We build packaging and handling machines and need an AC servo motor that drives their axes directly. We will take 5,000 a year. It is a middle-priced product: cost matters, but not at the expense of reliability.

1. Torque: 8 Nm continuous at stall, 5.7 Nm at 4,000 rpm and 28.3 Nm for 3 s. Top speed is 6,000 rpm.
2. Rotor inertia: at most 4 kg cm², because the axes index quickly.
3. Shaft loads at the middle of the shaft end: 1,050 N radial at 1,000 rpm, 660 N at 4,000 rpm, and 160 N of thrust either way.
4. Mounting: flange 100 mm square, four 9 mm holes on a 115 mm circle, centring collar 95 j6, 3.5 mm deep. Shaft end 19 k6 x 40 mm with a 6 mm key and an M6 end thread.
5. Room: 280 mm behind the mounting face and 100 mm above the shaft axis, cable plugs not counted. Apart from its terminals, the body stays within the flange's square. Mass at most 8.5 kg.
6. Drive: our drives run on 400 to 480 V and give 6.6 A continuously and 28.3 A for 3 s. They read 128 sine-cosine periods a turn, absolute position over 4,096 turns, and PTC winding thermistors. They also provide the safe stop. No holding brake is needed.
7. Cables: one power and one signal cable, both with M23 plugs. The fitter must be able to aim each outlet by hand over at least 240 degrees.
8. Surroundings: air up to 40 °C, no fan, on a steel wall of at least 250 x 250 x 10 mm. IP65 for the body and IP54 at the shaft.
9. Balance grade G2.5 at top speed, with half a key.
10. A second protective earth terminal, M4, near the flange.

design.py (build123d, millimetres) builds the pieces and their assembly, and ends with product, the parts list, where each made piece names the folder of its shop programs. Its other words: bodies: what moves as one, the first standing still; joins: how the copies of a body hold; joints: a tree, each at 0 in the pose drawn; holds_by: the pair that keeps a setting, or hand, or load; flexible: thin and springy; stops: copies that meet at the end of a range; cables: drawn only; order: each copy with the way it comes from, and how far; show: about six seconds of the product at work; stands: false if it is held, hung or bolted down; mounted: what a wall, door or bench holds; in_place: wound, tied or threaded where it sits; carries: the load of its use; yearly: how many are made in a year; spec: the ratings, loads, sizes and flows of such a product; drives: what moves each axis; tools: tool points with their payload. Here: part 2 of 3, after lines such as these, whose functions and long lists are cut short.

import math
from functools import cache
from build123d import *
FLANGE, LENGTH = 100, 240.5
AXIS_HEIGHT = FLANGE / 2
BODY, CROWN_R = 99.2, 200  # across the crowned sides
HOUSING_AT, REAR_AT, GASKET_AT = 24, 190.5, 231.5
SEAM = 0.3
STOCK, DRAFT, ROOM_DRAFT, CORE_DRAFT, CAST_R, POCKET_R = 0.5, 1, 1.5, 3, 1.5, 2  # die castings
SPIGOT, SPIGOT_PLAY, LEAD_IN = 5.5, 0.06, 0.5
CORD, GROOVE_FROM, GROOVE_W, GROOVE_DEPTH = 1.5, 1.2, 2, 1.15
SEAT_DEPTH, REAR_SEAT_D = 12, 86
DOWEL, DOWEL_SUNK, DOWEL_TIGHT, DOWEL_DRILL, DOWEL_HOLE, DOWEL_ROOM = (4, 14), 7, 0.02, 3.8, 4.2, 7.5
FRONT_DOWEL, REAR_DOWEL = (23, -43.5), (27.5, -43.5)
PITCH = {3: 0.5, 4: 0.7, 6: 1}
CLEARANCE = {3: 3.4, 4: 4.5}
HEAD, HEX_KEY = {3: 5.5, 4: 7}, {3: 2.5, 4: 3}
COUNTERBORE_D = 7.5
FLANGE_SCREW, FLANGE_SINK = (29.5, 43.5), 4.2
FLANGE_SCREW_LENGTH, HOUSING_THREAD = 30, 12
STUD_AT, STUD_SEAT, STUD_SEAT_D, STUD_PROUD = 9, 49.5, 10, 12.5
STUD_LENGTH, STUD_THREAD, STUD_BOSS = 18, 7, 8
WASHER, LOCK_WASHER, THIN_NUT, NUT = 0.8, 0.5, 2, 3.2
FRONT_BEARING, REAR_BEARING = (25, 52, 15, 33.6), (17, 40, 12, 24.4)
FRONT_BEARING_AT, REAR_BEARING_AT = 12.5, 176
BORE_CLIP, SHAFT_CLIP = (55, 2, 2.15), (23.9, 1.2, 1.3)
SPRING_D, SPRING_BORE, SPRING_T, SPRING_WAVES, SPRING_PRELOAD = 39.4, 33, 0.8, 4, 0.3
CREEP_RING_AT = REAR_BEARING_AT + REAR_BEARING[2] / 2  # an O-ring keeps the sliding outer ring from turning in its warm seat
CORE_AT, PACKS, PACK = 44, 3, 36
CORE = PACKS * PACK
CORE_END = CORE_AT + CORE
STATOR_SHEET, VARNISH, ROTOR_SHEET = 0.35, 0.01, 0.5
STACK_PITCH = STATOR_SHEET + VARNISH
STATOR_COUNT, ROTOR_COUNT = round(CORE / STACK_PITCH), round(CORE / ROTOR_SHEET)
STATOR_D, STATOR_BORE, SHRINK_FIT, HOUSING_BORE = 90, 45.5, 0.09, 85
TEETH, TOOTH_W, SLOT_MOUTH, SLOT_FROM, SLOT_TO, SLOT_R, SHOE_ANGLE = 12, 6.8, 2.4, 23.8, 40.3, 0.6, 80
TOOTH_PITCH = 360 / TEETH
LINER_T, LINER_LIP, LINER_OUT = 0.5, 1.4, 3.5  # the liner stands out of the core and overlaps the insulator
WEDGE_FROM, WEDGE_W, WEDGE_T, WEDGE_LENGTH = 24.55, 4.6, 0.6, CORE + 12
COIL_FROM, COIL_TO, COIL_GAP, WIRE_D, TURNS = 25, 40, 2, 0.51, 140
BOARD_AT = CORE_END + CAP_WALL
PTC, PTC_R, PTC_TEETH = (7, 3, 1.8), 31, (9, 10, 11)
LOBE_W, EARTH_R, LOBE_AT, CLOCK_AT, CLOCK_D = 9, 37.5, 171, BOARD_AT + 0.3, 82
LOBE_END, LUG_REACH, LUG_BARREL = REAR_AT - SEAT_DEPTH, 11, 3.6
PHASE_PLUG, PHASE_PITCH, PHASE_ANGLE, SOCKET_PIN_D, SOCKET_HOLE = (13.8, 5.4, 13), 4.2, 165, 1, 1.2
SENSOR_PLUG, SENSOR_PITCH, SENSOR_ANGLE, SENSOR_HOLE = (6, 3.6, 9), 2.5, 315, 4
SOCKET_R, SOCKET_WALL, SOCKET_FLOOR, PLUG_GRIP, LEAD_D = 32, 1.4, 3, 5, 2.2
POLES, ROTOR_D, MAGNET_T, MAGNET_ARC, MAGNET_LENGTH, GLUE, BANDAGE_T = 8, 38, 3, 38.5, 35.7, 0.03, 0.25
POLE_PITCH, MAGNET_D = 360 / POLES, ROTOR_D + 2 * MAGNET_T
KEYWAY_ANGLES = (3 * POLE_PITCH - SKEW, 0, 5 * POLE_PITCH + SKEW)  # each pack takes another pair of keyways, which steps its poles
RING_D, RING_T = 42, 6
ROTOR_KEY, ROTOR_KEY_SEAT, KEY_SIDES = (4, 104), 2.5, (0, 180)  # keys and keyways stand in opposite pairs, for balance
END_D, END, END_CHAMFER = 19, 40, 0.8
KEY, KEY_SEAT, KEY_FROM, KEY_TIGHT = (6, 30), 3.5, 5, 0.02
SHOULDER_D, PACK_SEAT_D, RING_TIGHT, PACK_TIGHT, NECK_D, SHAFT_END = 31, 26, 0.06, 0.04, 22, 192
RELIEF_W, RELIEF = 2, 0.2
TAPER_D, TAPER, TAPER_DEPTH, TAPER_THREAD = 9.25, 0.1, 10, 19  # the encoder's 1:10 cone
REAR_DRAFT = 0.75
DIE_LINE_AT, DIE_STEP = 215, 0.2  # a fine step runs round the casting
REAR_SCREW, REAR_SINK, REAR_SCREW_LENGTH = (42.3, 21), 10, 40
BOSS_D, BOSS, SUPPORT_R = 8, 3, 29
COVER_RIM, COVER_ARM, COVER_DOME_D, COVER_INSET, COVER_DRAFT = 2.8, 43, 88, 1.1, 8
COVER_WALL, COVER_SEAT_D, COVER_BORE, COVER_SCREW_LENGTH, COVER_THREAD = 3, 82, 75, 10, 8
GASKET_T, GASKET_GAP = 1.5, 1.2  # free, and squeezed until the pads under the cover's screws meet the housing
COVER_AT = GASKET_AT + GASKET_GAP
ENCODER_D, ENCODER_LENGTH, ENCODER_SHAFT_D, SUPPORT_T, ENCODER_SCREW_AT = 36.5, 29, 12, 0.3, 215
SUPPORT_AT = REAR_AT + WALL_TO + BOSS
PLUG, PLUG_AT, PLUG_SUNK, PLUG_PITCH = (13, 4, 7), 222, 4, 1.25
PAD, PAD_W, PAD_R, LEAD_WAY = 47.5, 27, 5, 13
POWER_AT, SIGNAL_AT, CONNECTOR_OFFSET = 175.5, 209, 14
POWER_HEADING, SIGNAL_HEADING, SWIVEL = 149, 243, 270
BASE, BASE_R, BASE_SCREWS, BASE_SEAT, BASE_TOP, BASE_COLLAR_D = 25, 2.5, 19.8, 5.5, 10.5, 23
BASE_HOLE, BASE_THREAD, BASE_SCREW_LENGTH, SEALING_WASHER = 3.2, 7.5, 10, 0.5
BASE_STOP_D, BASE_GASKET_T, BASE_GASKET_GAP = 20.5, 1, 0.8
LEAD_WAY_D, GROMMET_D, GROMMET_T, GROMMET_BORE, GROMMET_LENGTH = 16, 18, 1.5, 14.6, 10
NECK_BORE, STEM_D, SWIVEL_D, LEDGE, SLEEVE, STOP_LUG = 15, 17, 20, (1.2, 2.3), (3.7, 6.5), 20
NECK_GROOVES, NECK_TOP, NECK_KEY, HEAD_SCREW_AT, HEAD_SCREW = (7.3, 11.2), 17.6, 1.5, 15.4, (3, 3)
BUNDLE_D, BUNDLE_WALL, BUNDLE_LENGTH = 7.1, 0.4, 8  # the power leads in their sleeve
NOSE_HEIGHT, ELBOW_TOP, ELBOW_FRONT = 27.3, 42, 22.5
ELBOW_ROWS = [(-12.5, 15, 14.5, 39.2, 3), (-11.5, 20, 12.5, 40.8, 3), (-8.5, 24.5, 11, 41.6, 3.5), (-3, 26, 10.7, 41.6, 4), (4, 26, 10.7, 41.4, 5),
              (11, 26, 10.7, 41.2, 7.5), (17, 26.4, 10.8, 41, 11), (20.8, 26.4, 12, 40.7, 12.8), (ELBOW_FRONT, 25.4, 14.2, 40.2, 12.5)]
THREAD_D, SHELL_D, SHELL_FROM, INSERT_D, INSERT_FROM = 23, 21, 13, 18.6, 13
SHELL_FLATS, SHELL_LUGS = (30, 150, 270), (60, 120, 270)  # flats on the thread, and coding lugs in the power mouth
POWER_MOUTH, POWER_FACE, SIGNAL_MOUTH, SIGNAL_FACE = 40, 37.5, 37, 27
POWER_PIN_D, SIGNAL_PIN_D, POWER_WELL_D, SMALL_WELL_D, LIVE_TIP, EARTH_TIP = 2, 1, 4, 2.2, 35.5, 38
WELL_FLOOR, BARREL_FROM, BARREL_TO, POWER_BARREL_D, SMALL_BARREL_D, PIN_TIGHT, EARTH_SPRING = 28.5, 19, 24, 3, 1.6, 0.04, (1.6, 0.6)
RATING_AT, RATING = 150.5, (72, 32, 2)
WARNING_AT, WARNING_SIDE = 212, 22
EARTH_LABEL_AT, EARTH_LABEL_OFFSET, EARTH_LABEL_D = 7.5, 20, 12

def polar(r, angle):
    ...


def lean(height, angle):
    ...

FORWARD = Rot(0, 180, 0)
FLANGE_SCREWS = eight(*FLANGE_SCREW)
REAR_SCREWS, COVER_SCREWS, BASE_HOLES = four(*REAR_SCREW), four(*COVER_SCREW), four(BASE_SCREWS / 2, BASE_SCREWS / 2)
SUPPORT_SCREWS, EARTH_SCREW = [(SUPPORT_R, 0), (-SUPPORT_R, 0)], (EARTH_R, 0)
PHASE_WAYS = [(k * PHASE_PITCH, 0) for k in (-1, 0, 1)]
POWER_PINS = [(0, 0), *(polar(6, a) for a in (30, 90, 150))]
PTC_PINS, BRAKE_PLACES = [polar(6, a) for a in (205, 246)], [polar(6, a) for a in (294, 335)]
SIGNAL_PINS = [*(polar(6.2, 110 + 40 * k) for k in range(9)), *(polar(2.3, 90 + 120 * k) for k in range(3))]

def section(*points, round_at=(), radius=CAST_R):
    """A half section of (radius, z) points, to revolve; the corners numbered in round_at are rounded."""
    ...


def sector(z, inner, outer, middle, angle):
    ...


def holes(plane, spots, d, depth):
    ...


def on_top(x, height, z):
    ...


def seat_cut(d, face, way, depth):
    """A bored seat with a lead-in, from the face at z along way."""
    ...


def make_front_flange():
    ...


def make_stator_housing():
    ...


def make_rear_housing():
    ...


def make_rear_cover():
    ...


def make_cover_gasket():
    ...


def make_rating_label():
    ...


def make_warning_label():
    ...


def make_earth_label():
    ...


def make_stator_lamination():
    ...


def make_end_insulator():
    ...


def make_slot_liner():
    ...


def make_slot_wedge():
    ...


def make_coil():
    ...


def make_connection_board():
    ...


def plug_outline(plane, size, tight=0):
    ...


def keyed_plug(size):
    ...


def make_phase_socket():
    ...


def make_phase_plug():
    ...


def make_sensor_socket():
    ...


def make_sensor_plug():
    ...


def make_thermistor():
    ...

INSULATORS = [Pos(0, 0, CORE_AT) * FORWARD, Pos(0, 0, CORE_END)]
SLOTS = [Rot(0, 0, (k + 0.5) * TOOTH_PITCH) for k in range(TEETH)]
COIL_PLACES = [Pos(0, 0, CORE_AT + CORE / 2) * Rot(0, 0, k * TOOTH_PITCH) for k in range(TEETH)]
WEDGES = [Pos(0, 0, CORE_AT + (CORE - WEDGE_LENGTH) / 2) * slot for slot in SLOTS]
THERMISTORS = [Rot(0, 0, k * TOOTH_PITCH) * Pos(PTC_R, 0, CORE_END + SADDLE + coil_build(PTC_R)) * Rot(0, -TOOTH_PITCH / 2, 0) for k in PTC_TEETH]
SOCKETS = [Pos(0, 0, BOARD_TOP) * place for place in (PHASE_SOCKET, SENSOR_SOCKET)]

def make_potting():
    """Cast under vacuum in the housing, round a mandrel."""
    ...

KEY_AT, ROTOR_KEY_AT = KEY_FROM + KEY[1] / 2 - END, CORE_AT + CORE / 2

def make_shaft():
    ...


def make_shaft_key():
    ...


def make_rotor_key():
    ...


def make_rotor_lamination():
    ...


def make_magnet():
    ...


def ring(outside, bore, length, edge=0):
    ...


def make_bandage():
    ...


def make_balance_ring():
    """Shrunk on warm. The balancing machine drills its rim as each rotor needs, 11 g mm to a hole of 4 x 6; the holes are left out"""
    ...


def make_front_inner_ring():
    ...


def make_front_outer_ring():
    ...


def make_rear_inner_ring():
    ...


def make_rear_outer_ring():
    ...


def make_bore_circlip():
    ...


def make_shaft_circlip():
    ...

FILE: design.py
def make_wave_spring():
    rise = REAR_AT - REAR_BEARING_AT - REAR_BEARING[2] + SPRING_PRELOAD - SPRING_T
    height = lambda a: rise / 2 * (1 - math.cos(math.radians(SPRING_WAVES * a)))
    with BuildPart() as spring:
        with BuildLine(mode=Mode.PRIVATE):
            rims = [Spline(*[(*polar(d / 2, a), height(a)) for a in range(0, 360, 9)], periodic=True) for d in (SPRING_BORE, SPRING_D)]
        extrude(Face.make_surface_from_curves(*[rim.edge() for rim in rims]), SPRING_T, dir=(0, 0, 1))
    return spring.part


def o_ring(bore):
    with BuildPart() as seal:
        Torus((bore + CORD) / 2, CORD / 2)
    return seal.part


def make_flange_seal():
    return o_ring(STATOR_D - 2 * CORD)


def make_rear_seal():
    return o_ring(REAR_SEAT_D - 2 * CORD)


def make_creep_ring():
    return o_ring(REAR_BEARING[1] - 0.5)


# ---------------------------------------------------------------- encoder

def make_encoder_case():
    r = ENCODER_D / 2
    with BuildPart() as case:
        revolve(section((ENCODER_SHAFT_D / 2 + 0.03, 0), (r - 1, 0), (r, 1), (r, 9), (r - 0.5, 9), (r - 0.5, 10), (r, 10), (r, ENCODER_LENGTH - 1),
                        (r - 1, ENCODER_LENGTH), (ENCODER_SHAFT_D / 2 + 0.03, ENCODER_LENGTH)))
        extrude(plug_outline(on_top(0, r - PLUG_SUNK, PLUG_AT - SUPPORT_AT - SUPPORT_T), PLUG, PIN_TIGHT), PLUG_SUNK, mode=Mode.SUBTRACT)
    return case.part


def make_encoder_shaft():
    cone, seat, end = TAPER_DEPTH - 1, ENCODER_SCREW_AT - SHAFT_END, ENCODER_SCREW_AT - SHAFT_END + 6
    with BuildPart() as shaft:
        revolve(section((CLEARANCE[4] / 2, -cone), ((TAPER_D - TAPER * cone) / 2, -cone), ((TAPER_D + TAPER * 2) / 2, 2), (ENCODER_SHAFT_D / 2, 2),
                        (ENCODER_SHAFT_D / 2, end), (COUNTERBORE_D / 2, end), (COUNTERBORE_D / 2, seat), (CLEARANCE[4] / 2, seat)))
    return shaft.part


def make_torque_support():
    """A spring plate, stiff about the axis: a gimbal ring between the encoder and two ears."""
    r = ENCODER_D / 2
    with BuildPart() as support:
        with BuildSketch():
            Circle(r + 5)
            SlotCenterToCenter(2 * SUPPORT_R, BOSS_D)
            Circle(r + 2, mode=Mode.SUBTRACT)
            Circle(r - 1)
            Rectangle(6, 2 * r + 6)
            Circle(ENCODER_SHAFT_D / 2 + 4, mode=Mode.SUBTRACT)
            with Locations(*SUPPORT_SCREWS):
                Circle(CLEARANCE[3] / 2, mode=Mode.SUBTRACT)
        extrude(amount=SUPPORT_T)
    return support.part


def make_encoder_plug():
    return keyed_plug(PLUG)


# ---------------------------------------------------------------- connectors: z is up from the pad, x the way the mouth points

def across(x):
    return Plane((x, 0, NOSE_HEIGHT), x_dir=(0, 1, 0), z_dir=(1, 0, 0))


def connector_base():
    collar = BASE_COLLAR_D / 2
    with BuildPart() as base:
        with BuildSketch():
            RectangleRounded(BASE, BASE, BASE_R)
        extrude(amount=BASE_TOP)
        revolve(section((collar, BASE_TOP), (collar, BASE_TOP - 1), (collar + 1, BASE_TOP - 1.7), (collar + 6, BASE_SEAT), (BASE, BASE_SEAT), (BASE, BASE_TOP)), mode=Mode.SUBTRACT)
        holes(Plane.XY.offset(BASE_TOP), BASE_HOLES, HEAD[3] + 0.5, BASE_TOP - BASE_SEAT)
        holes(Plane.XY.offset(BASE_SEAT), BASE_HOLES, BASE_HOLE, BASE_SEAT)
        # Swivel bore with its ledge and stop, and the gasket's recess round a ring that stands on the pad
        revolve(section((0, 0), (STEM_D / 2 + 0.8, 0), (STEM_D / 2 + 0.8, LEDGE[0]), (STEM_D / 2 + 0.05, LEDGE[0]), (STEM_D / 2 + 0.05, LEDGE[1]),
                        (SWIVEL_D / 2, LEDGE[1]), (SWIVEL_D / 2, BASE_TOP - SEAM), (SWIVEL_D / 2 + SEAM, BASE_TOP), (0, BASE_TOP)), mode=Mode.SUBTRACT)
        extrude(sector(LEDGE[1], STEM_D / 2 + 0.1, SWIVEL_D / 2, (SWIVEL - 360) / 2, 360 - SWIVEL - STOP_LUG), SLEEVE[0] - LEDGE[1] - 0.1)
        revolve(section((BASE_STOP_D / 2, 0), (BASE, 0), (BASE, BASE_GASKET_GAP), (BASE_STOP_D / 2, BASE_GASKET_GAP)), mode=Mode.SUBTRACT)
    return base.part


def neck_key(play=0):
    return sector(NECK_TOP - NECK_KEY - play, NECK_BORE / 2 - play, SWIVEL_D / 2 + 1, 0, STOP_LUG + 10 * play)


HEAD_SCREW_PLANE = Plane((ELBOW_ROWS[0][0], 0, HEAD_SCREW_AT), x_dir=(0, 1, 0), z_dir=(-1, 0, 0))


def connector_neck():
    """It turns in the base, where its maker has rolled its rim out under the ledge; the elbow is pushed on its top."""
    bore, stem, neck, root = NECK_BORE / 2, STEM_D / 2, SWIVEL_D / 2 - 0.04, SWIVEL_D / 2 - GROOVE_DEPTH
    grooves = [point for z in NECK_GROOVES for point in ((neck, z), (root, z), (root, z + GROOVE_W), (neck, z + GROOVE_W))]
    with BuildPart() as swivel:
        revolve(section((bore, 0.2), (stem, 0.2), (stem + 0.4, LEDGE[0] - 0.3), (stem + 0.4, LEDGE[0] - 0.05), (stem, LEDGE[0] - 0.05), (stem, SLEEVE[1]), (neck, SLEEVE[1]),
                        *grooves, (neck, NECK_TOP - LEAD_IN), (neck - LEAD_IN, NECK_TOP), (bore, NECK_TOP)))
        extrude(sector(LEDGE[1] + 0.1, stem - 0.5, neck - 0.1, 0, STOP_LUG), SLEEVE[0] - LEDGE[1] - 0.1)
        extrude(neck_key(0.1), 2 * NECK_KEY, mode=Mode.SUBTRACT)
        holes(HEAD_SCREW_PLANE, [(0, 0)], HEAD_SCREW[0] + 0.1, HEAD_SCREW[1])
    return swivel.part


def connector_elbow():
    with BuildPart() as elbow:
        for x, width, bottom, top, corner in ELBOW_ROWS:
            with BuildSketch(Plane.YZ.offset(x)):
                with Locations((0, (bottom + top) / 2)):
                    RectangleRounded(width, top - bottom, corner)
        loft()
        with BuildSketch(Plane.XY.offset(ELBOW_TOP)):
            with Locations((ELBOW_FRONT / 2, 0)):
                SlotOverall(ELBOW_FRONT - 4, 3)  # index rib
        extrude(amount=-2)
        with BuildSketch(Plane.XY.offset(BASE_TOP)):
            Circle(BASE_COLLAR_D / 2)
        extrude(amount=2.5)
        # Socket for the neck with its key and set screw, and room for the leads
        revolve(seat_cut(SWIVEL_D, BASE_TOP, 1, NECK_TOP - BASE_TOP), mode=Mode.SUBTRACT)
        extrude(neck_key(), NECK_KEY)
        holes(HEAD_SCREW_PLANE, [(0, 0)], *HEAD_SCREW)
        holes(Plane.XY.offset(NOSE_HEIGHT), [(0, 0)], NECK_BORE, NOSE_HEIGHT)
        holes(across(ELBOW_FRONT), [(0, 0)], INSERT_D, ELBOW_FRONT + 9)
        holes(across(ELBOW_FRONT), [(0, 0)], SHELL_D, ELBOW_FRONT - SHELL_FROM)
    return elbow.part


def connector_shell(mouth, plain, bore, face):
    """The plated M23 x 1 nose, with a groove for the plug's seal and a plain lead of that length."""
    r, groove = THREAD_D / 2, ELBOW_FRONT + 1
    outline = [(INSERT_D / 2, SHELL_FROM), (SHELL_D / 2, SHELL_FROM), (SHELL_D / 2, ELBOW_FRONT), (r + 0.3, ELBOW_FRONT), (r + 0.3, groove), (SWIVEL_D / 2, groove),
               (SWIVEL_D / 2, groove + 1.7), (r, groove + 1.7), (r, mouth - plain - 0.5), (r - 0.5, mouth - plain), (r - 0.5, mouth - SEAM), (r - 0.8, mouth),
               (bore / 2, mouth), (bore / 2, face), (INSERT_D / 2, face)]
    with BuildPart() as shell:
        with BuildSketch(Plane.XY.offset(NOSE_HEIGHT)):
            Polygon(*[(x, y) for y, x in outline], align=None)
        revolve(axis=Axis((0, 0, NOSE_HEIGHT), (1, 0, 0)))
        with BuildSketch(across(groove + 3)):
            with Locations(*[Rot(0, 0, a) * Pos(r, 0) for a in SHELL_FLATS]):
                Rectangle(0.9, THREAD_D / 2)
        extrude(amount=mouth - groove, mode=Mode.SUBTRACT)
    return shell.part


def make_power_base():
    return connector_base()


def make_power_neck():
    return connector_neck()


def make_power_elbow():
    return connector_elbow()


def make_power_shell():
    with BuildPart() as shell:
        add(connector_shell(POWER_MOUTH, 7, INSERT_D + 0.2, POWER_FACE))
        # Coding lugs, and the groove between the upper two
        with BuildSketch(across(POWER_MOUTH)):
            with Locations(*[Rot(0, 0, a) * Pos(INSERT_D / 2 - 0.1, 0) for a in SHELL_LUGS]):
                Rectangle(1.2, 5.5)
        extrude(amount=POWER_FACE - POWER_MOUTH)
        with BuildSketch(across(POWER_MOUTH)):
            with Locations((0, INSERT_D / 2)):
                Rectangle(4.4, 1.6)
        extrude(amount=POWER_FACE - POWER_MOUTH, mode=Mode.SUBTRACT)
    return shell.part


def contact_places(spots, d, barrel):
    """For each contact a tight hole, and a chamber from behind for its barrel."""
    holes(across(POWER_MOUTH), spots, d - PIN_TIGHT, POWER_MOUTH)
    holes(across(BARREL_TO), spots, barrel + 0.1, BARREL_TO)


def make_power_insert():
    small = PTC_PINS + BRAKE_PLACES
    with BuildPart() as insert:
        with BuildSketch(across(INSERT_FROM)):
            Circle(INSERT_D / 2)
        extrude(amount=POWER_FACE - INSERT_FROM)
        # Creepage ribs round the earth pin and between the large and small contacts
        with BuildSketch(across(POWER_FACE)):
            Rectangle(INSERT_D - 0.4, 0.8)
            Circle(3.3)
            Circle(2.6, mode=Mode.SUBTRACT)
            with Locations(*small):
                Circle(1.7)
        extrude(amount=1)
        # Wells for the plug's sockets
        holes(across(POWER_MOUTH), POWER_PINS, POWER_WELL_D, POWER_MOUTH - WELL_FLOOR)
        holes(across(POWER_MOUTH), small, SMALL_WELL_D, POWER_MOUTH - WELL_FLOOR)
        contact_places(POWER_PINS, POWER_PIN_D, POWER_BARREL_D)
        contact_places(PTC_PINS, SIGNAL_PIN_D, SMALL_BARREL_D)
        with BuildSketch(across(INSERT_FROM)):
            Rectangle(EARTH_SPRING[0] + 0.1, INSERT_D, align=(Align.CENTER, Align.MAX))  # slot for the earth spring
        extrude(amount=BARREL_TO - INSERT_FROM, mode=Mode.SUBTRACT)
    return insert.part


def make_earth_spring():
    """A U-shaped leaf, squeezed between the earth contact's barrel and the shell, which earths the elbow in every position."""
    (width, thickness), press = EARTH_SPRING, 0.1
    inner, outer = NOSE_HEIGHT - (POWER_BARREL_D + thickness) / 2 + press, NOSE_HEIGHT - (INSERT_D - thickness) / 2 - press
    with BuildPart() as leaf:
        with BuildSketch(Plane.XZ):
            with BuildLine():
                bow = JernArc((BARREL_TO - (inner - outer + thickness) / 2, outer), (1, 0), (inner - outer) / 2, 180)
                Line((BARREL_FROM, outer), bow @ 0)
                Line(bow @ 1, (BARREL_FROM, inner))
            trace(line_width=thickness)
        extrude(amount=width / 2, both=True)
    return leaf.part


def make_signal_base():
    return connector_base()


def make_signal_neck():
    return connector_neck()


def make_signal_elbow():
    return connector_elbow()


def make_signal_shell():
    return connector_shell(SIGNAL_MOUTH, 1, THREAD_D - 2.6, SIGNAL_FACE)


def make_signal_insert():
    with BuildPart() as insert:
        with BuildSketch(across(INSERT_FROM)):
            Circle(INSERT_D / 2)
        extrude(amount=SIGNAL_FACE - INSERT_FROM)
        with BuildSketch(across(SIGNAL_FACE)):
            Circle(INSERT_D / 2)
            Circle(INSERT_D / 2 - 0.7, mode=Mode.SUBTRACT)
            with Locations((0, INSERT_D / 2 - 1)):
                Rectangle(1.6, 1.6)  # coding rib
        extrude(amount=4)
        contact_places(SIGNAL_PINS, SIGNAL_PIN_D, SMALL_BARREL_D)
    return insert.part


def contact(d, barrel, tip):
    """A round-nosed pin along z, which stands on its crimp barrel."""
    with BuildPart() as pin:
        Cylinder(d / 2, tip - BARREL_TO, align=(Align.CENTER, Align.CENTER, Align.MIN))
        fillet(pin.edges().sort_by(Axis.Z)[-1], 0.4 * d)
        Cylinder(barrel / 2, BARREL_TO - BARREL_FROM, align=(Align.CENTER, Align.CENTER, Align.MAX))
    return pin.part


def make_earth_pin():
    return contact(POWER_PIN_D, POWER_BARREL_D, EARTH_TIP)


def make_power_pin():
    return contact(POWER_PIN_D, POWER_BARREL_D, LIVE_TIP)


def make_thermistor_pin():
    return contact(SIGNAL_PIN_D, SMALL_BARREL_D, LIVE_TIP)


def make_signal_pin():
    return contact(SIGNAL_PIN_D, SMALL_BARREL_D, SIGNAL_FACE + 6)


def make_friction_sleeve():
    return ring(SWIVEL_D + 0.4, STEM_D - 0.4, SLEEVE[1] - SLEEVE[0] - 0.2)


def make_grommet():
    """It lines the whole lead way, and lets the plugs through."""
    bore, sleeve = GROMMET_BORE / 2, LEAD_WAY_D / 2 + 0.1
    with BuildPart() as grommet:
        revolve(section((bore + SEAM, 0), (GROMMET_D / 2, 0), (GROMMET_D / 2, -GROMMET_T), (sleeve, -GROMMET_T), (sleeve, SEAM - GROMMET_LENGTH),
                        (sleeve - SEAM, -GROMMET_LENGTH), (bore, -GROMMET_LENGTH), (bore, -SEAM)))
    return grommet.part


def make_lead_sleeve():
    """It binds the power leads, so that the swivel twists them above it and their ends lie still."""
    return ring(BUNDLE_D + 2 * BUNDLE_WALL, BUNDLE_D, BUNDLE_LENGTH)


def make_base_gasket():
    """It seals round the screws too, whose threads run through the wall."""
    with BuildPart() as gasket:
        with BuildSketch():
            RectangleRounded(BASE, BASE, BASE_R)
            Circle(BASE_STOP_D / 2 + 0.2, mode=Mode.SUBTRACT)
            with Locations(*BASE_HOLES):
                Circle(BASE_HOLE / 2, mode=Mode.SUBTRACT)
        extrude(amount=BASE_GASKET_T)
    return gasket.part


def make_sealing_washer():
    return ring(HEAD[3], BASE_HOLE, SEALING_WASHER)


def make_plug_seal():
    return o_ring(SWIVEL_D)


def make_neck_seal():
    return o_ring(SWIVEL_D - 2 * GROOVE_DEPTH)


# ---------------------------------------------------------------- fasteners

def cap_screw(size, length):
    with BuildPart() as screw:
        Cylinder(HEAD[size] / 2, size, align=(Align.CENTER, Align.CENTER, Align.MIN))
        chamfer(screw.edges().sort_by(Axis.Z)[-1], size / 10)
        Cylinder(size / 2, length, align=(Align.CENTER, Align.CENTER, Align.MAX))
        chamfer(screw.edges().sort_by(Axis.Z)[0], 0.12 * size)
        with BuildSketch(Plane.XY.offset(size)):
            RegularPolygon(HEX_KEY[size] / 2, 6, major_radius=False)
        extrude(amount=-0.55 * size, mode=Mode.SUBTRACT)
    return screw.part


def hex_nut(height):
    with BuildPart() as nut:
        with BuildSketch():
            RegularPolygon(3.5, 6, major_radius=False)
        extrude(amount=height)
        revolve(section((2, 0), (3.5, 0), (4.1, 0.45), (4.1, height - 0.45), (3.5, height), (2, height)), mode=Mode.INTERSECT)
    return nut.part


def make_flange_screw():
    return cap_screw(4, FLANGE_SCREW_LENGTH)


def make_housing_screw():
    return cap_screw(4, REAR_SCREW_LENGTH)


def make_encoder_screw():
    return cap_screw(4, 40)


def make_cover_screw():
    return cap_screw(3, COVER_SCREW_LENGTH)


def make_connector_screw():
    return cap_screw(3, BASE_SCREW_LENGTH)


def make_support_screw():
    return cap_screw(3, 6)


def make_earth_screw():
    return cap_screw(4, 8)


def make_head_screw():
    size, length = HEAD_SCREW
    with BuildPart() as screw:
        Cylinder(size / 2, length, align=(Align.CENTER, Align.CENTER, Align.MAX))
        chamfer(screw.edges().sort_by(Axis.Z)[0], 0.12 * size)
        with BuildSketch():
            RegularPolygon(size / 4, 6, major_radius=False)
        extrude(amount=-size / 2, mode=Mode.SUBTRACT)
    return screw.part


def make_dowel():
    with BuildPart() as pin:
        Cylinder(DOWEL[0] / 2, DOWEL[1], align=(Align.CENTER, Align.CENTER, Align.MIN))
        chamfer(pin.edges().filter_by(GeomType.CIRCLE), DOWEL[0] / 10)
    return pin.part


def make_earth_stud():
    with BuildPart() as stud:
        Cylinder(2, STUD_LENGTH, align=(Align.CENTER, Align.CENTER, Align.MAX))
        chamfer(stud.edges().sort_by(Axis.Z)[0], 0.48)
    return stud.part


def make_earth_washer():
    return ring(9, 4.3, WASHER)


def make_lock_washer():
    return ring(9, 4.3, LOCK_WASHER)


def make_lock_nut():
    return hex_nut(THIN_NUT)


def make_earth_nut():
    return hex_nut(NUT)


def make_earth_lug():
    with BuildPart() as lug:
        with BuildSketch():
            Circle(BOSS_D / 2)
            Rectangle(8, 3.4, align=(Align.MIN, Align.CENTER))
            Circle(2.15, mode=Mode.SUBTRACT)
        extrude(amount=WASHER)
        with BuildSketch(Plane.YZ.offset(LUG_REACH)):
            with Locations((0, LUG_BARREL / 2)):
                Circle(LUG_BARREL / 2 - 0.2)
        extrude(amount=-5)
    return lug.part


# ---------------------------------------------------------------- places

AXIS = Location(Plane((0, 0, AXIS_HEIGHT), x_dir=(0, 1, 0), z_dir=(1, 0, 0)))


def at(station, spot=(0, 0), turn=0):
    return AXIS * Pos(*spot, station) * Rot(0, 0, turn)


POWER_BASE = Pos(POWER_AT, CONNECTOR_OFFSET, AXIS_HEIGHT + PAD)
SIGNAL_BASE = Pos(SIGNAL_AT, -CONNECTOR_OFFSET, AXIS_HEIGHT + PAD) * Rot(0, 0, 180)
POWER, SIGNAL = POWER_BASE * Rot(0, 0, POWER_HEADING), SIGNAL_BASE * Rot(0, 0, SIGNAL_HEADING - 180)
BASES, ELBOWS, CONTACTS = (POWER_BASE, SIGNAL_BASE), (POWER, SIGNAL), Location(across(BARREL_TO))
STUD = Pos(STUD_AT, 0, AXIS_HEIGHT + STUD_SEAT)
EARTH_LUG = at(LOBE_END, EARTH_SCREW, 100)
PLUGS = [AXIS * socket * Pos(0, 0, SOCKET_FLOOR) for socket in SOCKETS]
ENCODER_PLUG = Pos(PLUG_AT, 0, AXIS_HEIGHT + ENCODER_D / 2 - PLUG_SUNK) * Rot(0, 0, 90)
SEAL_MIDDLE = GROOVE_FROM + GROOVE_W / 2

# ---------------------------------------------------------------- leads

# Earth, three phases and the thermistor pair: their places in the power connector's elbow and in its grommet
POWER_LANES = [(3.5, 0), (0, 4.3), (-3.5, 0), (0, -4.3), (3.5, -4.5), (5.5, -2.4)]
POWER_BUNDLE = [(0.8, 2.3), (-2.3, -0.8), (0, -0.8), (2.3, -0.8), (-1.4, 2.7), (-2.4, 1.8)]


def waypoint(body, place, point, heading):
    start = (place * Pos(*point)).position
    return [body, list(start), list((place * Pos(Vector(point) + Vector(heading).normalized())).position - start)]


def down_the_neck(body, elbow, pin, lane, bundle):
    """From a contact's barrel round the elbow and down the neck, where the swivel twists it, to its place in the grommet."""
    return [*(waypoint(body, elbow, (x, pin[0], NOSE_HEIGHT + pin[1]), (-1, 0, 0)) for x in (BARREL_FROM, INSERT_FROM - 1)),
            waypoint(body, elbow, (*lane, NOSE_HEIGHT + pin[1] - (INSERT_FROM - 1 - lane[0])), (0, 0, -1)),
            *(waypoint("frame", bundle, (0, 0, z), (0, 0, -1)) for z in (0, -BUNDLE_LENGTH))]


def power_lead(k):
    return down_the_neck("power elbow", POWER, (POWER_PINS + PTC_PINS)[k], POWER_LANES[k], POWER_BASE * Pos(*POWER_BUNDLE[k]))


def round_the_axis(radius, angle, station, way, rise=0):
    return waypoint("frame", AXIS, (*polar(radius, angle), station), (*polar(way, angle + 90), rise))


def phase_lead(k):
    """A quarter turn outside the potting's collar, and an arch into the plug."""
    radius, inward, arch = SOCKET_R + (-3.5, -2, -0.5)[k], (4.5, 1, -2.5)[k], 8
    return [*power_lead(k + 1), round_the_axis(radius, 84, POWER_AT + POWER_BUNDLE[k + 1][0], 1, 0.1),
            waypoint("frame", PLUGS[0], (PHASE_WAYS[k][0] - arch, inward, PHASE_PLUG[2] + arch), (arch, -inward, 0)),
            waypoint("frame", PLUGS[0], (*PHASE_WAYS[k], PHASE_PLUG[2]), (0, 0, -1))]


def earth_lead():
    return [*power_lead(0), round_the_axis(EARTH_R - 2, 44, LOBE_END, -1, 0.2), waypoint("frame", EARTH_LUG, (LUG_REACH, 0, LUG_BARREL / 2), (-1, 0, 0))]


def thermistor_lead(k):
    """It goes the other way round from the phases, between the collar and the lobe."""
    radius, way, arch = SOCKET_R - 2, (0.5 - k) * SENSOR_PITCH, 4
    return [*power_lead(k + 4), *(round_the_axis(radius, angle, station - 1.2 * k, -1, 0.1) for angle, station in ((45, LOBE_AT + 3), (0, POWER_AT + 1))),
            waypoint("frame", PLUGS[1], (way + arch, 1.2 * k, SENSOR_PLUG[2] + arch), (-1, 0, 0)), waypoint("frame", PLUGS[1], (way, 0, SENSOR_PLUG[2]), (0, 0, -1))]


def bead_end(k, side, heading):
    return waypoint("frame", AXIS * THERMISTORS[k], (-PTC[0] / 2, 0.6 * side, PTC[2] / 2), heading)


def bead_lead(bead, side):
    """In the resin: from the socket down through the board, and inward to the first or the last bead."""
    socket, angle = AXIS * SOCKETS[1], PTC_TEETH[bead] * TOOTH_PITCH
    return [waypoint("frame", socket, (side * SENSOR_PITCH / 2, 0, 0), (0, 0, -1)), waypoint("frame", socket, (side * SENSOR_PITCH / 2, 4, -4), (0, 1, 0)),
            round_the_axis(COIL_FROM, angle - 7 * side, BOARD_AT - 2, side), bead_end(bead, side, (1, side, 0))]


def encoder_lead(k):
    across_pin, up = SIGNAL_PINS[k]
    lane, bundle = [(-share * up, share * across_pin) for share in (0.8, 0.22)]
    return [*down_the_neck("signal elbow", SIGNAL, SIGNAL_PINS[k], lane, SIGNAL * Pos(*bundle)), waypoint("frame", ENCODER_PLUG, ((3.5 - k) * PLUG_PITCH, 0, PLUG[2]), (0, 0, -1))]


if __name__ == "__main__":
    stator_sheet, rotor_sheet, magnet, coil, liner = make_stator_lamination(), make_rotor_lamination(), make_magnet(), make_coil(), make_slot_liner()
    insulator, balance_ring, washer, lock_washer = make_end_insulator(), make_balance_ring(), make_earth_washer(), make_lock_washer()
    dowel, bead, base_gasket, sealing_washer = make_dowel(), make_thermistor(), make_base_gasket(), make_sealing_washer()
    wedge, rotor_key, grommet, head_screw = make_slot_wedge(), make_rotor_key(), make_grommet(), make_head_screw()
    flange_screw, housing_screw, cover_screw = make_flange_screw(), make_housing_screw(), make_cover_screw()
    connector_screw, support_screw, power_pin, signal_pin = make_connector_screw(), make_support_screw(), make_power_pin(), make_signal_pin()
    sleeve, plug_seal, neck_seal, thermistor_pin = make_friction_sleeve(), make_plug_seal(), make_neck_seal(), make_thermistor_pin()
    assembly = Compound(children=[
        at(0) * make_front_flange(),  # Front flange-1
        at(HOUSING_AT) * make_stator_housing(),  # Stator housing-1
        at(REAR_AT) * make_rear_housing(),  # Rear housing-1

        at(COVER_AT) * make_rear_cover(),  # Rear cover-1
        at(HOUSING_AT + SEAL_MIDDLE) * make_flange_seal(),  # Flange seal-1
        at(REAR_AT - SEAL_MIDDLE) * make_rear_seal(),  # Rear seal-1
        at(GASKET_AT + (GASKET_GAP - GASKET_T) / 2) * make_cover_gasket(),  # Cover gasket-1
        *[place * dowel for place in (at(HOUSING_AT + DOWEL_SUNK, FRONT_DOWEL) * FORWARD, at(REAR_AT - DOWEL_SUNK, REAR_DOWEL))],  # Dowel
        *[at(FLANGE_SINK, spot) * FORWARD * flange_screw for spot in FLANGE_SCREWS],  # Flange screw
        *[at(GASKET_AT - REAR_SINK, spot) * housing_screw for spot in REAR_SCREWS],  # Housing screw
        *[at(COVER_AT + COVER_RIM, spot) * cover_screw for spot in COVER_SCREWS],  # Cover screw
        Pos(RATING_AT, -BODY / 2, AXIS_HEIGHT) * Rot(90, 0, 0) * make_rating_label(),  # Rating label-1
        Pos(WARNING_AT, lean(WARNING_AT - REAR_AT + STOCK, REAR_DRAFT) - BODY / 2 - DIE_STEP, AXIS_HEIGHT) * Rot(90, REAR_DRAFT, 0) * make_warning_label(),  # Warning label-1
        Pos(EARTH_LABEL_AT, EARTH_LABEL_OFFSET, FLANGE - lean(EARTH_LABEL_AT + STOCK, DRAFT)) * Rot(0, DRAFT, 0) * make_earth_label(),  # Earth label-1
        STUD * Pos(0, 0, STUD_PROUD) * make_earth_stud(),  # Earth stud-1
        *[STUD * Pos(0, 0, THIN_NUT + k * WASHER) * washer for k in range(3)],  # Earth washer
        STUD * make_lock_nut(),  # Lock nut-1
        STUD * Pos(0, 0, 3 * WASHER + THIN_NUT + LOCK_WASHER) * make_earth_nut(),  # Earth nut-1
        EARTH_LUG * make_earth_lug(),  # Earth lug-1
        *[place * lock_washer for place in (STUD * Pos(0, 0, 3 * WASHER + THIN_NUT), EARTH_LUG * Pos(0, 0, WASHER))],  # Lock washer
        EARTH_LUG * Pos(0, 0, WASHER + LOCK_WASHER) * make_earth_screw(),  # Earth screw-1
        *[at(CORE_AT + VARNISH + k * STACK_PITCH) * stator_sheet for k in range(STATOR_COUNT)],  # Stator lamination
        *[AXIS * place * insulator for place in INSULATORS],  # End insulator
        *[at(CORE_AT - LINER_OUT) * slot * liner for slot in SLOTS],  # Slot liner
        *[AXIS * place * coil for place in COIL_PLACES],  # Coil
        *[AXIS * place * wedge for place in WEDGES],  # Slot wedge
        at(BOARD_AT) * make_connection_board(),  # Connection board-1
        *[AXIS * place * bead for place in THERMISTORS],  # Thermistor
        AXIS * SOCKETS[0] * make_phase_socket(),  # Phase socket-1
        AXIS * SOCKETS[1] * make_sensor_socket(),  # Sensor socket-1
        at(0) * make_potting(),  # Potting-1
        PLUGS[0] * make_phase_plug(),  # Phase plug-1
        PLUGS[1] * make_sensor_plug(),  # Sensor plug-1
        at(0) * make_shaft(),  # Shaft-1
        at(KEY_AT, (END_D / 2 - KEY_SEAT, 0)) * make_shaft_key(),  # Shaft key-1
        *[at(ROTOR_KEY_AT, polar(PACK_SEAT_D / 2 - ROTOR_KEY_SEAT, side), side) * rotor_key for side in KEY_SIDES],  # Rotor key
        *[at(CORE_AT + k * ROTOR_SHEET, turn=-KEYWAY_ANGLES[k * PACKS // ROTOR_COUNT]) * rotor_sheet for k in range(ROTOR_COUNT)],  # Rotor lamination
        *[at(CORE_AT + p * PACK, turn=k * POLE_PITCH - KEYWAY_ANGLES[p]) * magnet for p in range(PACKS) for k in range(POLES)],  # Magnet
        at(CORE_AT) * make_bandage(),  # Bandage-1
        *[at(z) * balance_ring for z in (CORE_AT - RING_T, CORE_END)],  # Balance ring
        at(FRONT_BEARING_AT) * make_front_inner_ring(),  # Front inner ring-1
        at(FRONT_BEARING_AT) * make_front_outer_ring(),  # Front outer ring-1
        at(FRONT_BEARING_AT - BORE_CLIP[1]) * make_bore_circlip(),  # Bore circlip-1
        at(FRONT_BEARING_AT - SHAFT_CLIP[1]) * make_shaft_circlip(),  # Shaft circlip-1
        at(REAR_BEARING_AT) * make_rear_inner_ring(),  # Rear inner ring-1
        at(REAR_BEARING_AT) * make_rear_outer_ring(),  # Rear outer ring-1
        at(REAR_BEARING_AT + REAR_BEARING[2] - SPRING_PRELOAD / 2) * make_wave_spring(),  # Wave spring-1
        at(CREEP_RING_AT) * make_creep_ring(),  # Creep ring-1
        at(SUPPORT_AT + SUPPORT_T) * make_encoder_case(),  # Encoder case-1
        at(SHAFT_END) * make_encoder_shaft(),  # Encoder shaft-1
        at(SUPPORT_AT) * make_torque_support(),  # Torque support-1
        at(ENCODER_SCREW_AT) * make_encoder_screw(),  # Encoder screw-1
        *[at(SUPPORT_AT + SUPPORT_T, spot) * support_screw for spot in SUPPORT_SCREWS],  # Support screw
        ENCODER_PLUG * make_encoder_plug(),  # Encoder plug-1
        POWER_BASE * make_power_base(),  # Power base-1
        POWER * make_power_neck(),  # Power neck-1
        POWER * make_power_elbow(),  # Power elbow-1
        POWER * make_power_shell(),  # Power shell-1
        POWER * make_power_insert(),  # Power insert-1
        POWER * make_earth_spring(),  # Earth spring-1
        POWER * CONTACTS * make_earth_pin(),  # Earth pin-1
        *[POWER * CONTACTS * Pos(*spot) * power_pin for spot in POWER_PINS[1:]],  # Power pin
        *[POWER * CONTACTS * Pos(*spot) * thermistor_pin for spot in PTC_PINS],  # Thermistor pin
        SIGNAL_BASE * make_signal_base(),  # Signal base-1
        SIGNAL * make_signal_neck(),  # Signal neck-1
        SIGNAL * make_signal_elbow(),  # Signal elbow-1
        SIGNAL * make_signal_shell(),  # Signal shell-1
        SIGNAL * make_signal_insert(),  # Signal insert-1
        *[SIGNAL * CONTACTS * Pos(*spot) * signal_pin for spot in SIGNAL_PINS],  # Signal pin
        *[elbow * Pos(0, 0, SLEEVE[0] + 0.1) * sleeve for elbow in ELBOWS],  # Friction sleeve
        *[elbow * Pos(0, 0, z + GROOVE_W / 2) * neck_seal for elbow in ELBOWS for z in NECK_GROOVES],  # Neck seal
        *[elbow * Location(HEAD_SCREW_PLANE) * head_screw for elbow in ELBOWS],  # Head screw
        *[base * grommet for base in BASES],  # Grommet
        POWER_BASE * Pos(0, 0, -BUNDLE_LENGTH) * make_lead_sleeve(),  # Lead sleeve-1
        *[base * Pos(0, 0, (BASE_GASKET_GAP - BASE_GASKET_T) / 2) * base_gasket for base in BASES],  # Base gasket
        *[elbow * Location(across(ELBOW_FRONT + 1.85)) * plug_seal for elbow in ELBOWS],  # Plug seal
        *[base * Pos(*spot, BASE_SEAT) * sealing_washer for base in BASES for spot in BASE_HOLES],  # Sealing washer
        *[base * Pos(*spot, BASE_SEAT + SEALING_WASHER) * connector_screw for base in BASES for spot in BASE_HOLES],  # Connector screw
    ])


def copies(name, count):
    return [f"{name}-{k + 1}" for k in range(count)]


def put(names, way=None, travel=0):
    return {"put": [names] if isinstance(names, str) else names, **({"from": way, "travel": travel} if way else {})}


def stacked(sheets):
    return [put(sheets[0]), *(put(sheet, REAR, 2) for sheet in sheets[1:])]


def outward(angle):
    return [0, *polar(1, angle)]


def thread(size, start, end):
    return {"male": False, "d": size, "pitch": PITCH[size], "from": start, "to": end}


def connector_steps(side, k, pins, *spring):
    """The receptacle is sold in two halves. The flange half is screwed down first, with all four screws in the open;
    the head comes with its leads, whose plugs drop through the neck, and is pushed on and locked."""
    mouth, corners = [*polar(1, (POWER_HEADING, SIGNAL_HEADING)[k]), 0], slice(4 * k, 4 * k + 4)
    back, seals = [-v for v in mouth], NECK_SEALS[2 * k:2 * k + 2]
    return [{"group": f"{side} flange", "steps": [put(f"{side} neck-1"), put(seals[0], DOWN, 12), put(seals[1], UP, 10), put(f"Friction sleeve-{k + 1}", DOWN, 10),
                                                  put(f"{side} base-1", DOWN, 15)]},
            put([f"Grommet-{k + 1}", f"Base gasket-{k + 1}"], UP, 15), put(f"@{side} flange", UP, 20),
            *(put(copies(name, 8)[corners], UP, 20) for name in ("Sealing washer", "Connector screw")),
            {"group": f"{side} nose", "steps": [put(f"{side} shell-1"), put(f"{side} insert-1", back, 30), put(pins, back, 30), *(put(name, back, 15) for name in spring)]},
            {"group": f"{side} head", "steps": [put(f"{side} elbow-1"), put(f"@{side} nose", mouth, 15), put(f"Plug seal-{k + 1}", mouth, 20)]},
            put(f"@{side} head", UP, 20), put(f"Head screw-{k + 1}", back, 6)]


FRONT, REAR, UP, DOWN = [-1, 0, 0], [1, 0, 0], [0, 0, 1], [0, 0, -1]
STATOR_SHEETS, ROTOR_SHEETS = copies("Stator lamination", STATOR_COUNT), copies("Rotor lamination", ROTOR_COUNT)
ROTOR_PACKS = [ROTOR_SHEETS[p * ROTOR_COUNT // PACKS:(p + 1) * ROTOR_COUNT // PACKS] for p in range(PACKS)]
COILS, LINERS, MAGNETS = copies("Coil", TEETH), copies("Slot liner", TEETH), copies("Magnet", PACKS * POLES)
SLOT_WEDGES, BEADS, NECK_SEALS = copies("Slot wedge", TEETH), copies("Thermistor", len(PTC_TEETH)), copies("Neck seal", 4)
POWER_CONTACTS = ["Earth pin-1", *copies("Power pin", len(PHASE_WAYS)), *copies("Thermistor pin", len(PTC_PINS))]
SIGNAL_CONTACTS, ROTOR_KEYS = copies("Signal pin", len(SIGNAL_PINS)), copies("Rotor key", len(KEY_SIDES))
HEAD_THREAD = [thread(HEAD_SCREW[0], list(HEAD_SCREW_PLANE.origin), [-SWIVEL_D / 2, 0, HEAD_SCREW_AT])]
POWER_SOCKET = "M23 angled rotatable receptacle in two halves, power, 8 places, 630 V 30 A"
SIGNAL_SOCKET = "M23 angled rotatable receptacle in two halves, signal, 12 places, 160 V 7 A"
ENCODER = "absolute multiturn sine-cosine encoder, 128 periods, 4096 turns, RS-485, 7-12 V 60 mA, with torque support"
BLACK = "#16181c paint"

product = {
    "name": "AC servo motor, flange 100, 8 Nm",
    "yearly": 5000,
    "pieces": {
        "Front flange": {"folder": "front_flange", "material": "aluminium A380", "finish": BLACK, "inside": "aluminium",
                         "threads": [thread(4, [0, STUD_SEAT, STUD_AT], [0, STUD_SEAT - STUD_THREAD, STUD_AT])]},
        "Stator housing": {"folder": "stator_housing", "material": "aluminium 6063-T6", "finish": BLACK},
        "Rear housing": {"folder": "rear_housing", "material": "aluminium A380", "finish": BLACK},
        "Rear cover": {"folder": "rear_cover", "material": "aluminium A380", "finish": BLACK},
        "Cover gasket": {"folder": "cover_gasket", "material": "silicone", "finish": "black rubber"},  # 30 Shore A
        "Rating label": {"folder": "rating_label", "material": "PET", "finish": "white plastic"},
        "Warning label": {"folder": "warning_label", "material": "PET", "finish": "#e6c81e plastic"},
        "Earth label": {"folder": "earth_label", "material": "PET", "finish": "white plastic"},
        "Stator lamination": {"folder": "stator_lamination", "material": "electrical steel M270-35A", "finish": "steel"},
        "End insulator": {"folder": "end_insulator", "material": "PPS-GF40", "finish": "black plastic"},
        "Slot liner": {"folder": "slot_liner", "material": "PPSU", "finish": "#efe6cf plastic"},
        "Slot wedge": {"folder": "slot_wedge", "material": "PPSU", "finish": "#e0c48a plastic"},
        "Connection board": {"folder": "connection_board", "material": "FR4", "finish": "green plastic"},
        "Shaft": {"folder": "shaft", "material": "steel C45", "finish": "steel"},
        "Rotor lamination": {"folder": "rotor_lamination", "material": "electrical steel M400-50A", "finish": "steel"},
        "Balance ring": {"folder": "balance_ring", "material": "brass C360", "finish": "brass"},
        "Coil": {"bought": f"enamelled copper winding wire {WIRE_D} mm (AWG 24), class H, grade 2, {TURNS} turns", "material": "copper", "finish": "copper", "grams": 67},
        "Thermistor": {"bought": "PTC thermistor 155 C, one bead of a DIN 44082 triplet", "finish": "blue plastic", "grams": 0.1},
        "Potting": {"bought": "filled epoxy potting resin, class H, 1 W/mK", "finish": "#6b3226 plastic", "grams": 150},
        "Phase socket": {"bought": "keyed 3-way board header, 4.2 mm pitch, 600 V, 16 A, 30 A for 3 s, 150 C", "material": "PBT-GF30 V0", "finish": "black plastic", "grams": 2},
        "Phase plug": {"bought": "keyed 3-way crimp plug, 4.2 mm pitch, 600 V, 16 A, 30 A for 3 s, 150 C", "material": "PBT-GF30 V0", "finish": "white plastic", "grams": 2},
        "Sensor socket": {"bought": "keyed 2-way crimp socket, 2.5 mm pitch, 150 C", "material": "PBT-GF30 V0", "finish": "black plastic", "grams": 0.5},
        "Sensor plug": {"bought": "keyed 2-way crimp plug, 2.5 mm pitch, 150 C", "material": "PBT-GF30 V0", "finish": "white plastic", "grams": 0.3},
        "Dowel": {"bought": f"ISO2338 {DOWEL[0]}x{DOWEL[1]}", "finish": "steel"},
        "Magnet": {"bought": "NdFeB arc magnet N38UH, nickel-plated", "finish": "nickel", "grams": 10.5},
        "Bandage": {"bought": "glass-fibre banding tape in epoxy", "finish": "#d9cf9a plastic", "grams": 7},
        "Shaft key": {"bought": "parallel key DIN 6885 A 6x6x30", "material": "steel C45", "finish": "steel"},
        "Rotor key": {"bought": "parallel key DIN 6885 A 4x4x104", "material": "steel C45", "finish": "steel"},
        "Front inner ring": {"bought": "BEARING 6205", "finish": "steel", "grams": 36},
        "Front outer ring": {"bought": "BEARING 6205", "finish": "blackened steel", "grams": 92},  # both bearings are 2RS C3, greased for 150 C
        "Rear inner ring": {"bought": "BEARING 6203", "finish": "steel", "grams": 18},
        "Rear outer ring": {"bought": "BEARING 6203", "finish": "steel", "grams": 47},
        "Bore circlip": {"bought": "circlip DIN 472 52x2", "material": "spring steel", "finish": "blackened steel", "flexible": True},
        "Shaft circlip": {"bought": "circlip DIN 471 25x1.2", "material": "spring steel", "finish": "blackened steel", "flexible": True},
        "Wave spring": {"bought": "nested wave spring washer for a 40 mm bearing, 2 turns of 0.4, 4.5 high free, 240 N at 2.5", "material": "spring steel", "finish": "blackened steel", "flexible": True},
        "Flange seal": {"bought": "ORING 87x1.5", "material": "rubber FKM"},
        "Rear seal": {"bought": "ORING 83x1.5", "material": "rubber FKM"},
        "Creep ring": {"bought": "ORING 39.5x1.5", "material": "rubber FKM"},
        "Encoder case": {"bought": ENCODER, "finish": "aluminium", "grams": 50},
        "Encoder shaft": {"bought": ENCODER, "finish": "steel", "grams": 20},
        "Torque support": {"bought": ENCODER, "finish": "stainless steel", "grams": 3},
        "Encoder plug": {"bought": "keyed 8-way crimp plug, 1.25 mm pitch, 150 C", "material": "PBT-GF30 V0", "finish": "white plastic", "grams": 1},
        "Power base": {"bought": POWER_SOCKET, "material": "zinc", "finish": BLACK, "grams": 16},
        "Power neck": {"bought": POWER_SOCKET, "material": "zinc", "finish": "nickel", "grams": 10},
        "Power elbow": {"bought": POWER_SOCKET, "material": "zinc", "finish": BLACK, "grams": 50, "threads": HEAD_THREAD},
        "Power shell": {"bought": POWER_SOCKET, "material": "zinc", "finish": "nickel", "grams": 18},
        "Power insert": {"bought": POWER_SOCKET, "material": "PA6-GF30 V0", "finish": "#77787a plastic", "grams": 7},
        "Earth spring": {"bought": POWER_SOCKET, "material": "phosphor bronze", "finish": "tin", "flexible": True},
        "Earth pin": {"bought": "M23 crimp contact pin 2 mm, leading earth, 30 A", "material": "brass C360", "finish": "brass"},
        "Power pin": {"bought": "M23 crimp contact pin 2 mm, 30 A", "material": "brass C360", "finish": "brass"},
        "Thermistor pin": {"bought": "M23 crimp contact pin 1 mm, long, 7 A", "material": "brass C360", "finish": "brass"},
        "Signal base": {"bought": SIGNAL_SOCKET, "material": "zinc", "finish": BLACK, "grams": 16},
        "Signal neck": {"bought": SIGNAL_SOCKET, "material": "zinc", "finish": "nickel", "grams": 10},
        "Signal elbow": {"bought": SIGNAL_SOCKET, "material": "zinc", "finish": BLACK, "grams": 50, "threads": HEAD_THREAD},
        "Signal shell": {"bought": SIGNAL_SOCKET, "material": "zinc", "finish": "nickel", "grams": 14},
        "Signal insert": {"bought": SIGNAL_SOCKET, "material": "PA6-GF30 V0", "finish": "#77788a plastic", "grams": 5},
        "Signal pin": {"bought": "M23 crimp contact pin 1 mm, 7 A", "material": "brass C360", "finish": "brass"},
        "Friction sleeve": {"bought": "elastic friction sleeve of an M23 swivel", "material": "rubber FKM", "finish": "black rubber"},
        "Head screw": {"bought": f"ISO4026 M{HEAD_SCREW[0]}x{HEAD_SCREW[1]}", "finish": "blackened steel"},
        "Grommet": {"bought": "sleeve grommet for a 16 mm bore, 10 long, 180 C", "material": "silicone", "finish": "#b5522d rubber"},
        "Lead sleeve": {"bought": "heat-shrink cable sleeve 9.5 mm, 200 C", "material": "rubber FKM", "finish": "black rubber"},
        "Neck seal": {"bought": "ORING 17.7x1.5", "material": "rubber FKM"},
        "Base gasket": {"bought": f"flat gasket for a 25 mm M23 flange, {BASE_GASKET_T} mm thick", "material": "rubber FKM", "finish": "black rubber"},
        "Sealing washer": {"bought": "sealing washer 3.2 x 5.5 x 0.5, soft aluminium", "material": "aluminium 1050-H14", "finish": "aluminium"},
        "Plug seal": {"bought": "ORING 20x1.5", "material": "rubber FKM"},
        "Flange screw": {"bought": f"ISO4762 M4x{FLANGE_SCREW_LENGTH}", "finish": "zinc steel"},
        "Housing screw": {"bought": f"ISO4762 M4x{REAR_SCREW_LENGTH}", "finish": "zinc steel"},
        "Cover screw": {"bought": f"ISO4762 M3x{COVER_SCREW_LENGTH}", "finish": "blackened steel"},
        "Connector screw": {"bought": f"ISO4762 M3x{BASE_SCREW_LENGTH}", "finish": "blackened steel"},
        "Encoder screw": {"bought": "ISO4762 M4x40"},
        "Support screw": {"bought": "ISO4762 M3x6"},
        "Earth screw": {"bought": "ISO4762 M4x8", "finish": "zinc steel"},
        "Earth lug": {"bought": "ring terminal M4, 1.5 mm2, with insulation grip", "material": "copper", "finish": "tin"},
        "Earth stud": {"bought": f"ROD M4x{STUD_LENGTH}", "finish": "zinc steel"},
        "Earth washer": {"bought": "ISO7089 M4", "finish": "zinc steel"},
        "Lock washer": {"bought": "DIN137 M4", "finish": "zinc steel"},
        "Lock nut": {"bought": "ISO4035 M4", "finish": "blackened steel"},
        "Earth nut": {"bought": "ISO4032 M4", "finish": "zinc steel"},
    },
    "bodies": {
        "frame": [],
        "rotor": ["Shaft-1", "Shaft key-1", *ROTOR_KEYS, *ROTOR_SHEETS, *MAGNETS, "Bandage-1", *copies("Balance ring", 2), "Front inner ring-1", "Rear inner ring-1",
                  "Shaft circlip-1", "Encoder shaft-1", "Encoder screw-1"],
        "power elbow": ["Power neck-1", "Power elbow-1", "Power shell-1", "Power insert-1", "Earth spring-1", *POWER_CONTACTS, "Friction sleeve-1", *NECK_SEALS[:2],
                        "Plug seal-1", "Head screw-1"],
        "signal elbow": ["Signal neck-1", "Signal elbow-1", "Signal shell-1", "Signal insert-1", *SIGNAL_CONTACTS, "Friction sleeve-2", *NECK_SEALS[2:],
                         "Plug seal-2", "Head screw-2"],
    },
    # All screws but the earth's go in with thread-locking compound, which is not listed
    "joins": [
        # The laminations are baked together by their bonding varnish. The stator is shrunk in, which centres it
        *([a, b, "glue"] for stack in (STATOR_SHEETS, *ROTOR_PACKS) for a, b in zip(stack, stack[1:])),
        *([sheet, "Stator housing-1", "press"] for sheet in STATOR_SHEETS[:-math.ceil(RELIEF_W / STACK_PITCH)]),
        *([sheet, "Shaft-1", "press"] for sheet in ROTOR_SHEETS),
        # The potting bonds the stator to the housing on 100 cm2, and holds it without play when the hot housing eases its grip: 0.06 MPa at peak torque
        *(["Potting-1", name, "glue"] for name in ("Stator housing-1", STATOR_SHEETS[0], STATOR_SHEETS[-1], *copies("End insulator", 2), *SLOT_WEDGES, "Sensor socket-1")),
        *([liner, coil, "glue"] for liner, coil in zip(LINERS, COILS)),
        *([coil, cap, "tie"] for coil in COILS for cap in copies("End insulator", 2)),
        *([name, "Connection board-1", "solder"] for name in (*COILS, "Phase socket-1")),
        *([bead, COILS[tooth], "glue"] for bead, tooth in zip(BEADS, PTC_TEETH)),
        *([magnet, ROTOR_PACKS[k // POLES][ROTOR_COUNT // PACKS // 2], "magnet"] for k, magnet in enumerate(MAGNETS)),
        *(["Bandage-1", magnet, "glue"] for magnet in MAGNETS),
        *([name, "Shaft-1", "press"] for name in (*copies("Balance ring", 2), "Front inner ring-1", "Rear inner ring-1", "Shaft key-1", *ROTOR_KEYS)),
        ["Front outer ring-1", "Front flange-1", "glue"],  # retaining compound, so that it can't creep in the warm seat
        *([dowel, "Stator housing-1", "press"] for dowel in copies("Dowel", 2)),
        ["Bore circlip-1", "Front flange-1", "snap"], ["Shaft circlip-1", "Shaft-1", "snap"],
        ["Grommet-1", "Stator housing-1", "press"], ["Grommet-2", "Rear housing-1", "press"],
        ["Encoder plug-1", "Encoder case-1", "press"], ["Phase plug-1", "Phase socket-1", "press"], ["Sensor plug-1", "Sensor socket-1", "press"],
        *([pin, "Power insert-1", "press"] for pin in POWER_CONTACTS), *([pin, "Signal insert-1", "press"] for pin in SIGNAL_CONTACTS),
        ["Rating label-1", "Stator housing-1", "glue"], ["Warning label-1", "Rear housing-1", "glue"], ["Earth label-1", "Front flange-1", "glue"],
    ],
    "joints": [
        {"name": "shaft", "type": "hinge", "on": "frame", "moves": "rotor", "at": [FRONT_BEARING_AT, 0, AXIS_HEIGHT], "axis": FRONT},
        {"name": "power swivel", "type": "hinge", "on": "frame", "moves": "power elbow", "at": list(POWER.position), "axis": UP,
         "range": [-POWER_HEADING, SWIVEL - POWER_HEADING], "holds_by": ["Friction sleeve-1", "Power base-1"]},
        {"name": "signal swivel", "type": "hinge", "on": "frame", "moves": "signal elbow", "at": list(SIGNAL.position), "axis": UP,
         "range": [180 - SIGNAL_HEADING, 180 + SWIVEL - SIGNAL_HEADING], "holds_by": ["Friction sleeve-2", "Signal base-1"]},
    ],
    "stops": [*({"joint": "power swivel", "at": end - POWER_HEADING, "between": ["Power neck-1", "Power base-1"]} for end in (0, SWIVEL)),
              *({"joint": "signal swivel", "at": 180 + end - SIGNAL_HEADING, "between": ["Signal neck-1", "Signal base-1"]} for end in (0, SWIVEL))],
    # Direct drive: 8 Nm without end at stall, 5.7 Nm at 4,000 rpm, 28.3 Nm for 3 s; 6,000 rpm at most
    "drives": [{"joint": "shaft", "by": [COILS[0], MAGNETS[0]], "rated": 8, "peak": 28.3, "speed": 36000, "brake": False}],
    "tools": [{"on": "Shaft-1", "at": [-END / 2, 0, AXIS_HEIGHT], "payload_kg": 67}],
    # Rails, all from the servo drive in its cabinet, which also holds the fuses, the current limit and the stop circuit (safe torque off); the leads are PTFE-insulated:
    #   phases U, V, W: up to 480 V, 6.6 A, 28.3 A for 3 s; three power pins -> 1.5 mm2 leads -> phase plug -> connection board -> four coils in parallel each -> star point
    #   protective earth: earth pin -> 1.5 mm2 lead -> earth lug on the stator housing, and -> earth spring -> shell and elbow; second earth at the stud on the flange
    #   thermistor: the drive's sensor input, 2.5 V, 1 mA; two small pins -> 0.25 mm2 leads, insulated for 2.5 kV -> sensor plug -> three PTC beads in series, one on each phase
    #   encoder: 7 to 12 V, 60 mA; signal pins 1 to 8 -> 0.14 mm2 leads (supply, ground, sine, cosine, their references, RS-485 pair) -> encoder plug
    "cables": [
        *({"d": LEAD_D, "finish": f"{colour} plastic", "through": phase_lead(k)} for k, colour in enumerate(("black", "brown", "grey"))),
        {"d": LEAD_D, "finish": "#9ac832 plastic", "through": earth_lead()},
        *({"d": 1, "finish": "blue plastic", "through": thermistor_lead(k)} for k in range(2)),
        *({"d": 1, "finish": "blue plastic", "through": bead_lead(*end)} for end in ((0, -1), (2, 1))),
        *({"d": 1, "finish": "blue plastic", "through": [bead_end(k, 1, (-1, 1, 0)), bead_end(k + 1, -1, (1, 1, 0))]} for k in range(2)),
        *({"d": 0.9, "finish": f"{colour} plastic", "through": encoder_lead(k)}
          for k, colour in enumerate(("red", "blue", "white", "brown", "#f0a0b4", "black", "grey", "green"))),
    ],
    "order": [
        # The header's pins are soldered from the side that will face the coils
        {"group": "board", "steps": [put("Connection board-1"), put("Phase socket-1", REAR, 10)]},
        {"group": "stator", "steps": [*stacked(STATOR_SHEETS), put(LINERS, REAR, CORE + 5), put("End insulator-1", FRONT, 10), put("End insulator-2", REAR, 10),
                                      *({"put": [coil], "in_place": "wound"} for coil in COILS), put(SLOT_WEDGES, REAR, WEDGE_LENGTH + 10), put(BEADS, REAR, 15),
                                      put("@board", REAR, 10), put("Sensor socket-1", REAR, 10)]},
        *({"group": f"pack {p + 1}", "steps": stacked(pack)} for p, pack in enumerate(ROTOR_PACKS)),
        {"group": "front end", "steps": [put("Front flange-1"), put(["Front inner ring-1", "Front outer ring-1"], FRONT, 35), put("Bore circlip-1", FRONT, 20),
                                         put("Flange seal-1", REAR, 10)]},
        # Once its bandage is cured, the rotor is magnetised and balanced at its two rings to grade G2.5, with half a key in the shaft end
        {"group": "rotor", "steps": [put("Shaft-1"), put("Balance ring-1", REAR, 160), *(put(key, outward(side), 10) for key, side in zip(ROTOR_KEYS, KEY_SIDES)),
                                     *(put(f"@pack {p + 1}", REAR, 155 - p * PACK) for p in range(PACKS)), put("Balance ring-2", REAR, 45),
                                     *(put(magnet, outward(k % POLES * POLE_PITCH - KEYWAY_ANGLES[k // POLES]), 10) for k, magnet in enumerate(MAGNETS)),
                                     {"put": ["Bandage-1"], "in_place": "wound"}, put("@front end", FRONT, 75), put("Shaft circlip-1", FRONT, 55),
                                     put(["Rear inner ring-1", "Rear outer ring-1"], REAR, 20)]},
        {"group": "rear end", "steps": [put("Rear housing-1"), *(put(name, FRONT, 25) for name in ("Wave spring-1", "Creep ring-1", "Rear seal-1"))]},
        {"group": "cover", "steps": [put("Rear cover-1"), put("Cover gasket-1", FRONT, 10)]},
        put("Stator housing-1"), put("@stator", FRONT, 155), {"put": ["Potting-1"], "in_place": "poured"}, put("Dowel-1", FRONT, 10), put("Dowel-2", REAR, 10),
        # The power leads are plugged in and earthed through the open rear end
        *connector_steps("Power", 0, POWER_CONTACTS, "Earth spring-1"), {"put": ["Lead sleeve-1"], "in_place": "threaded"},
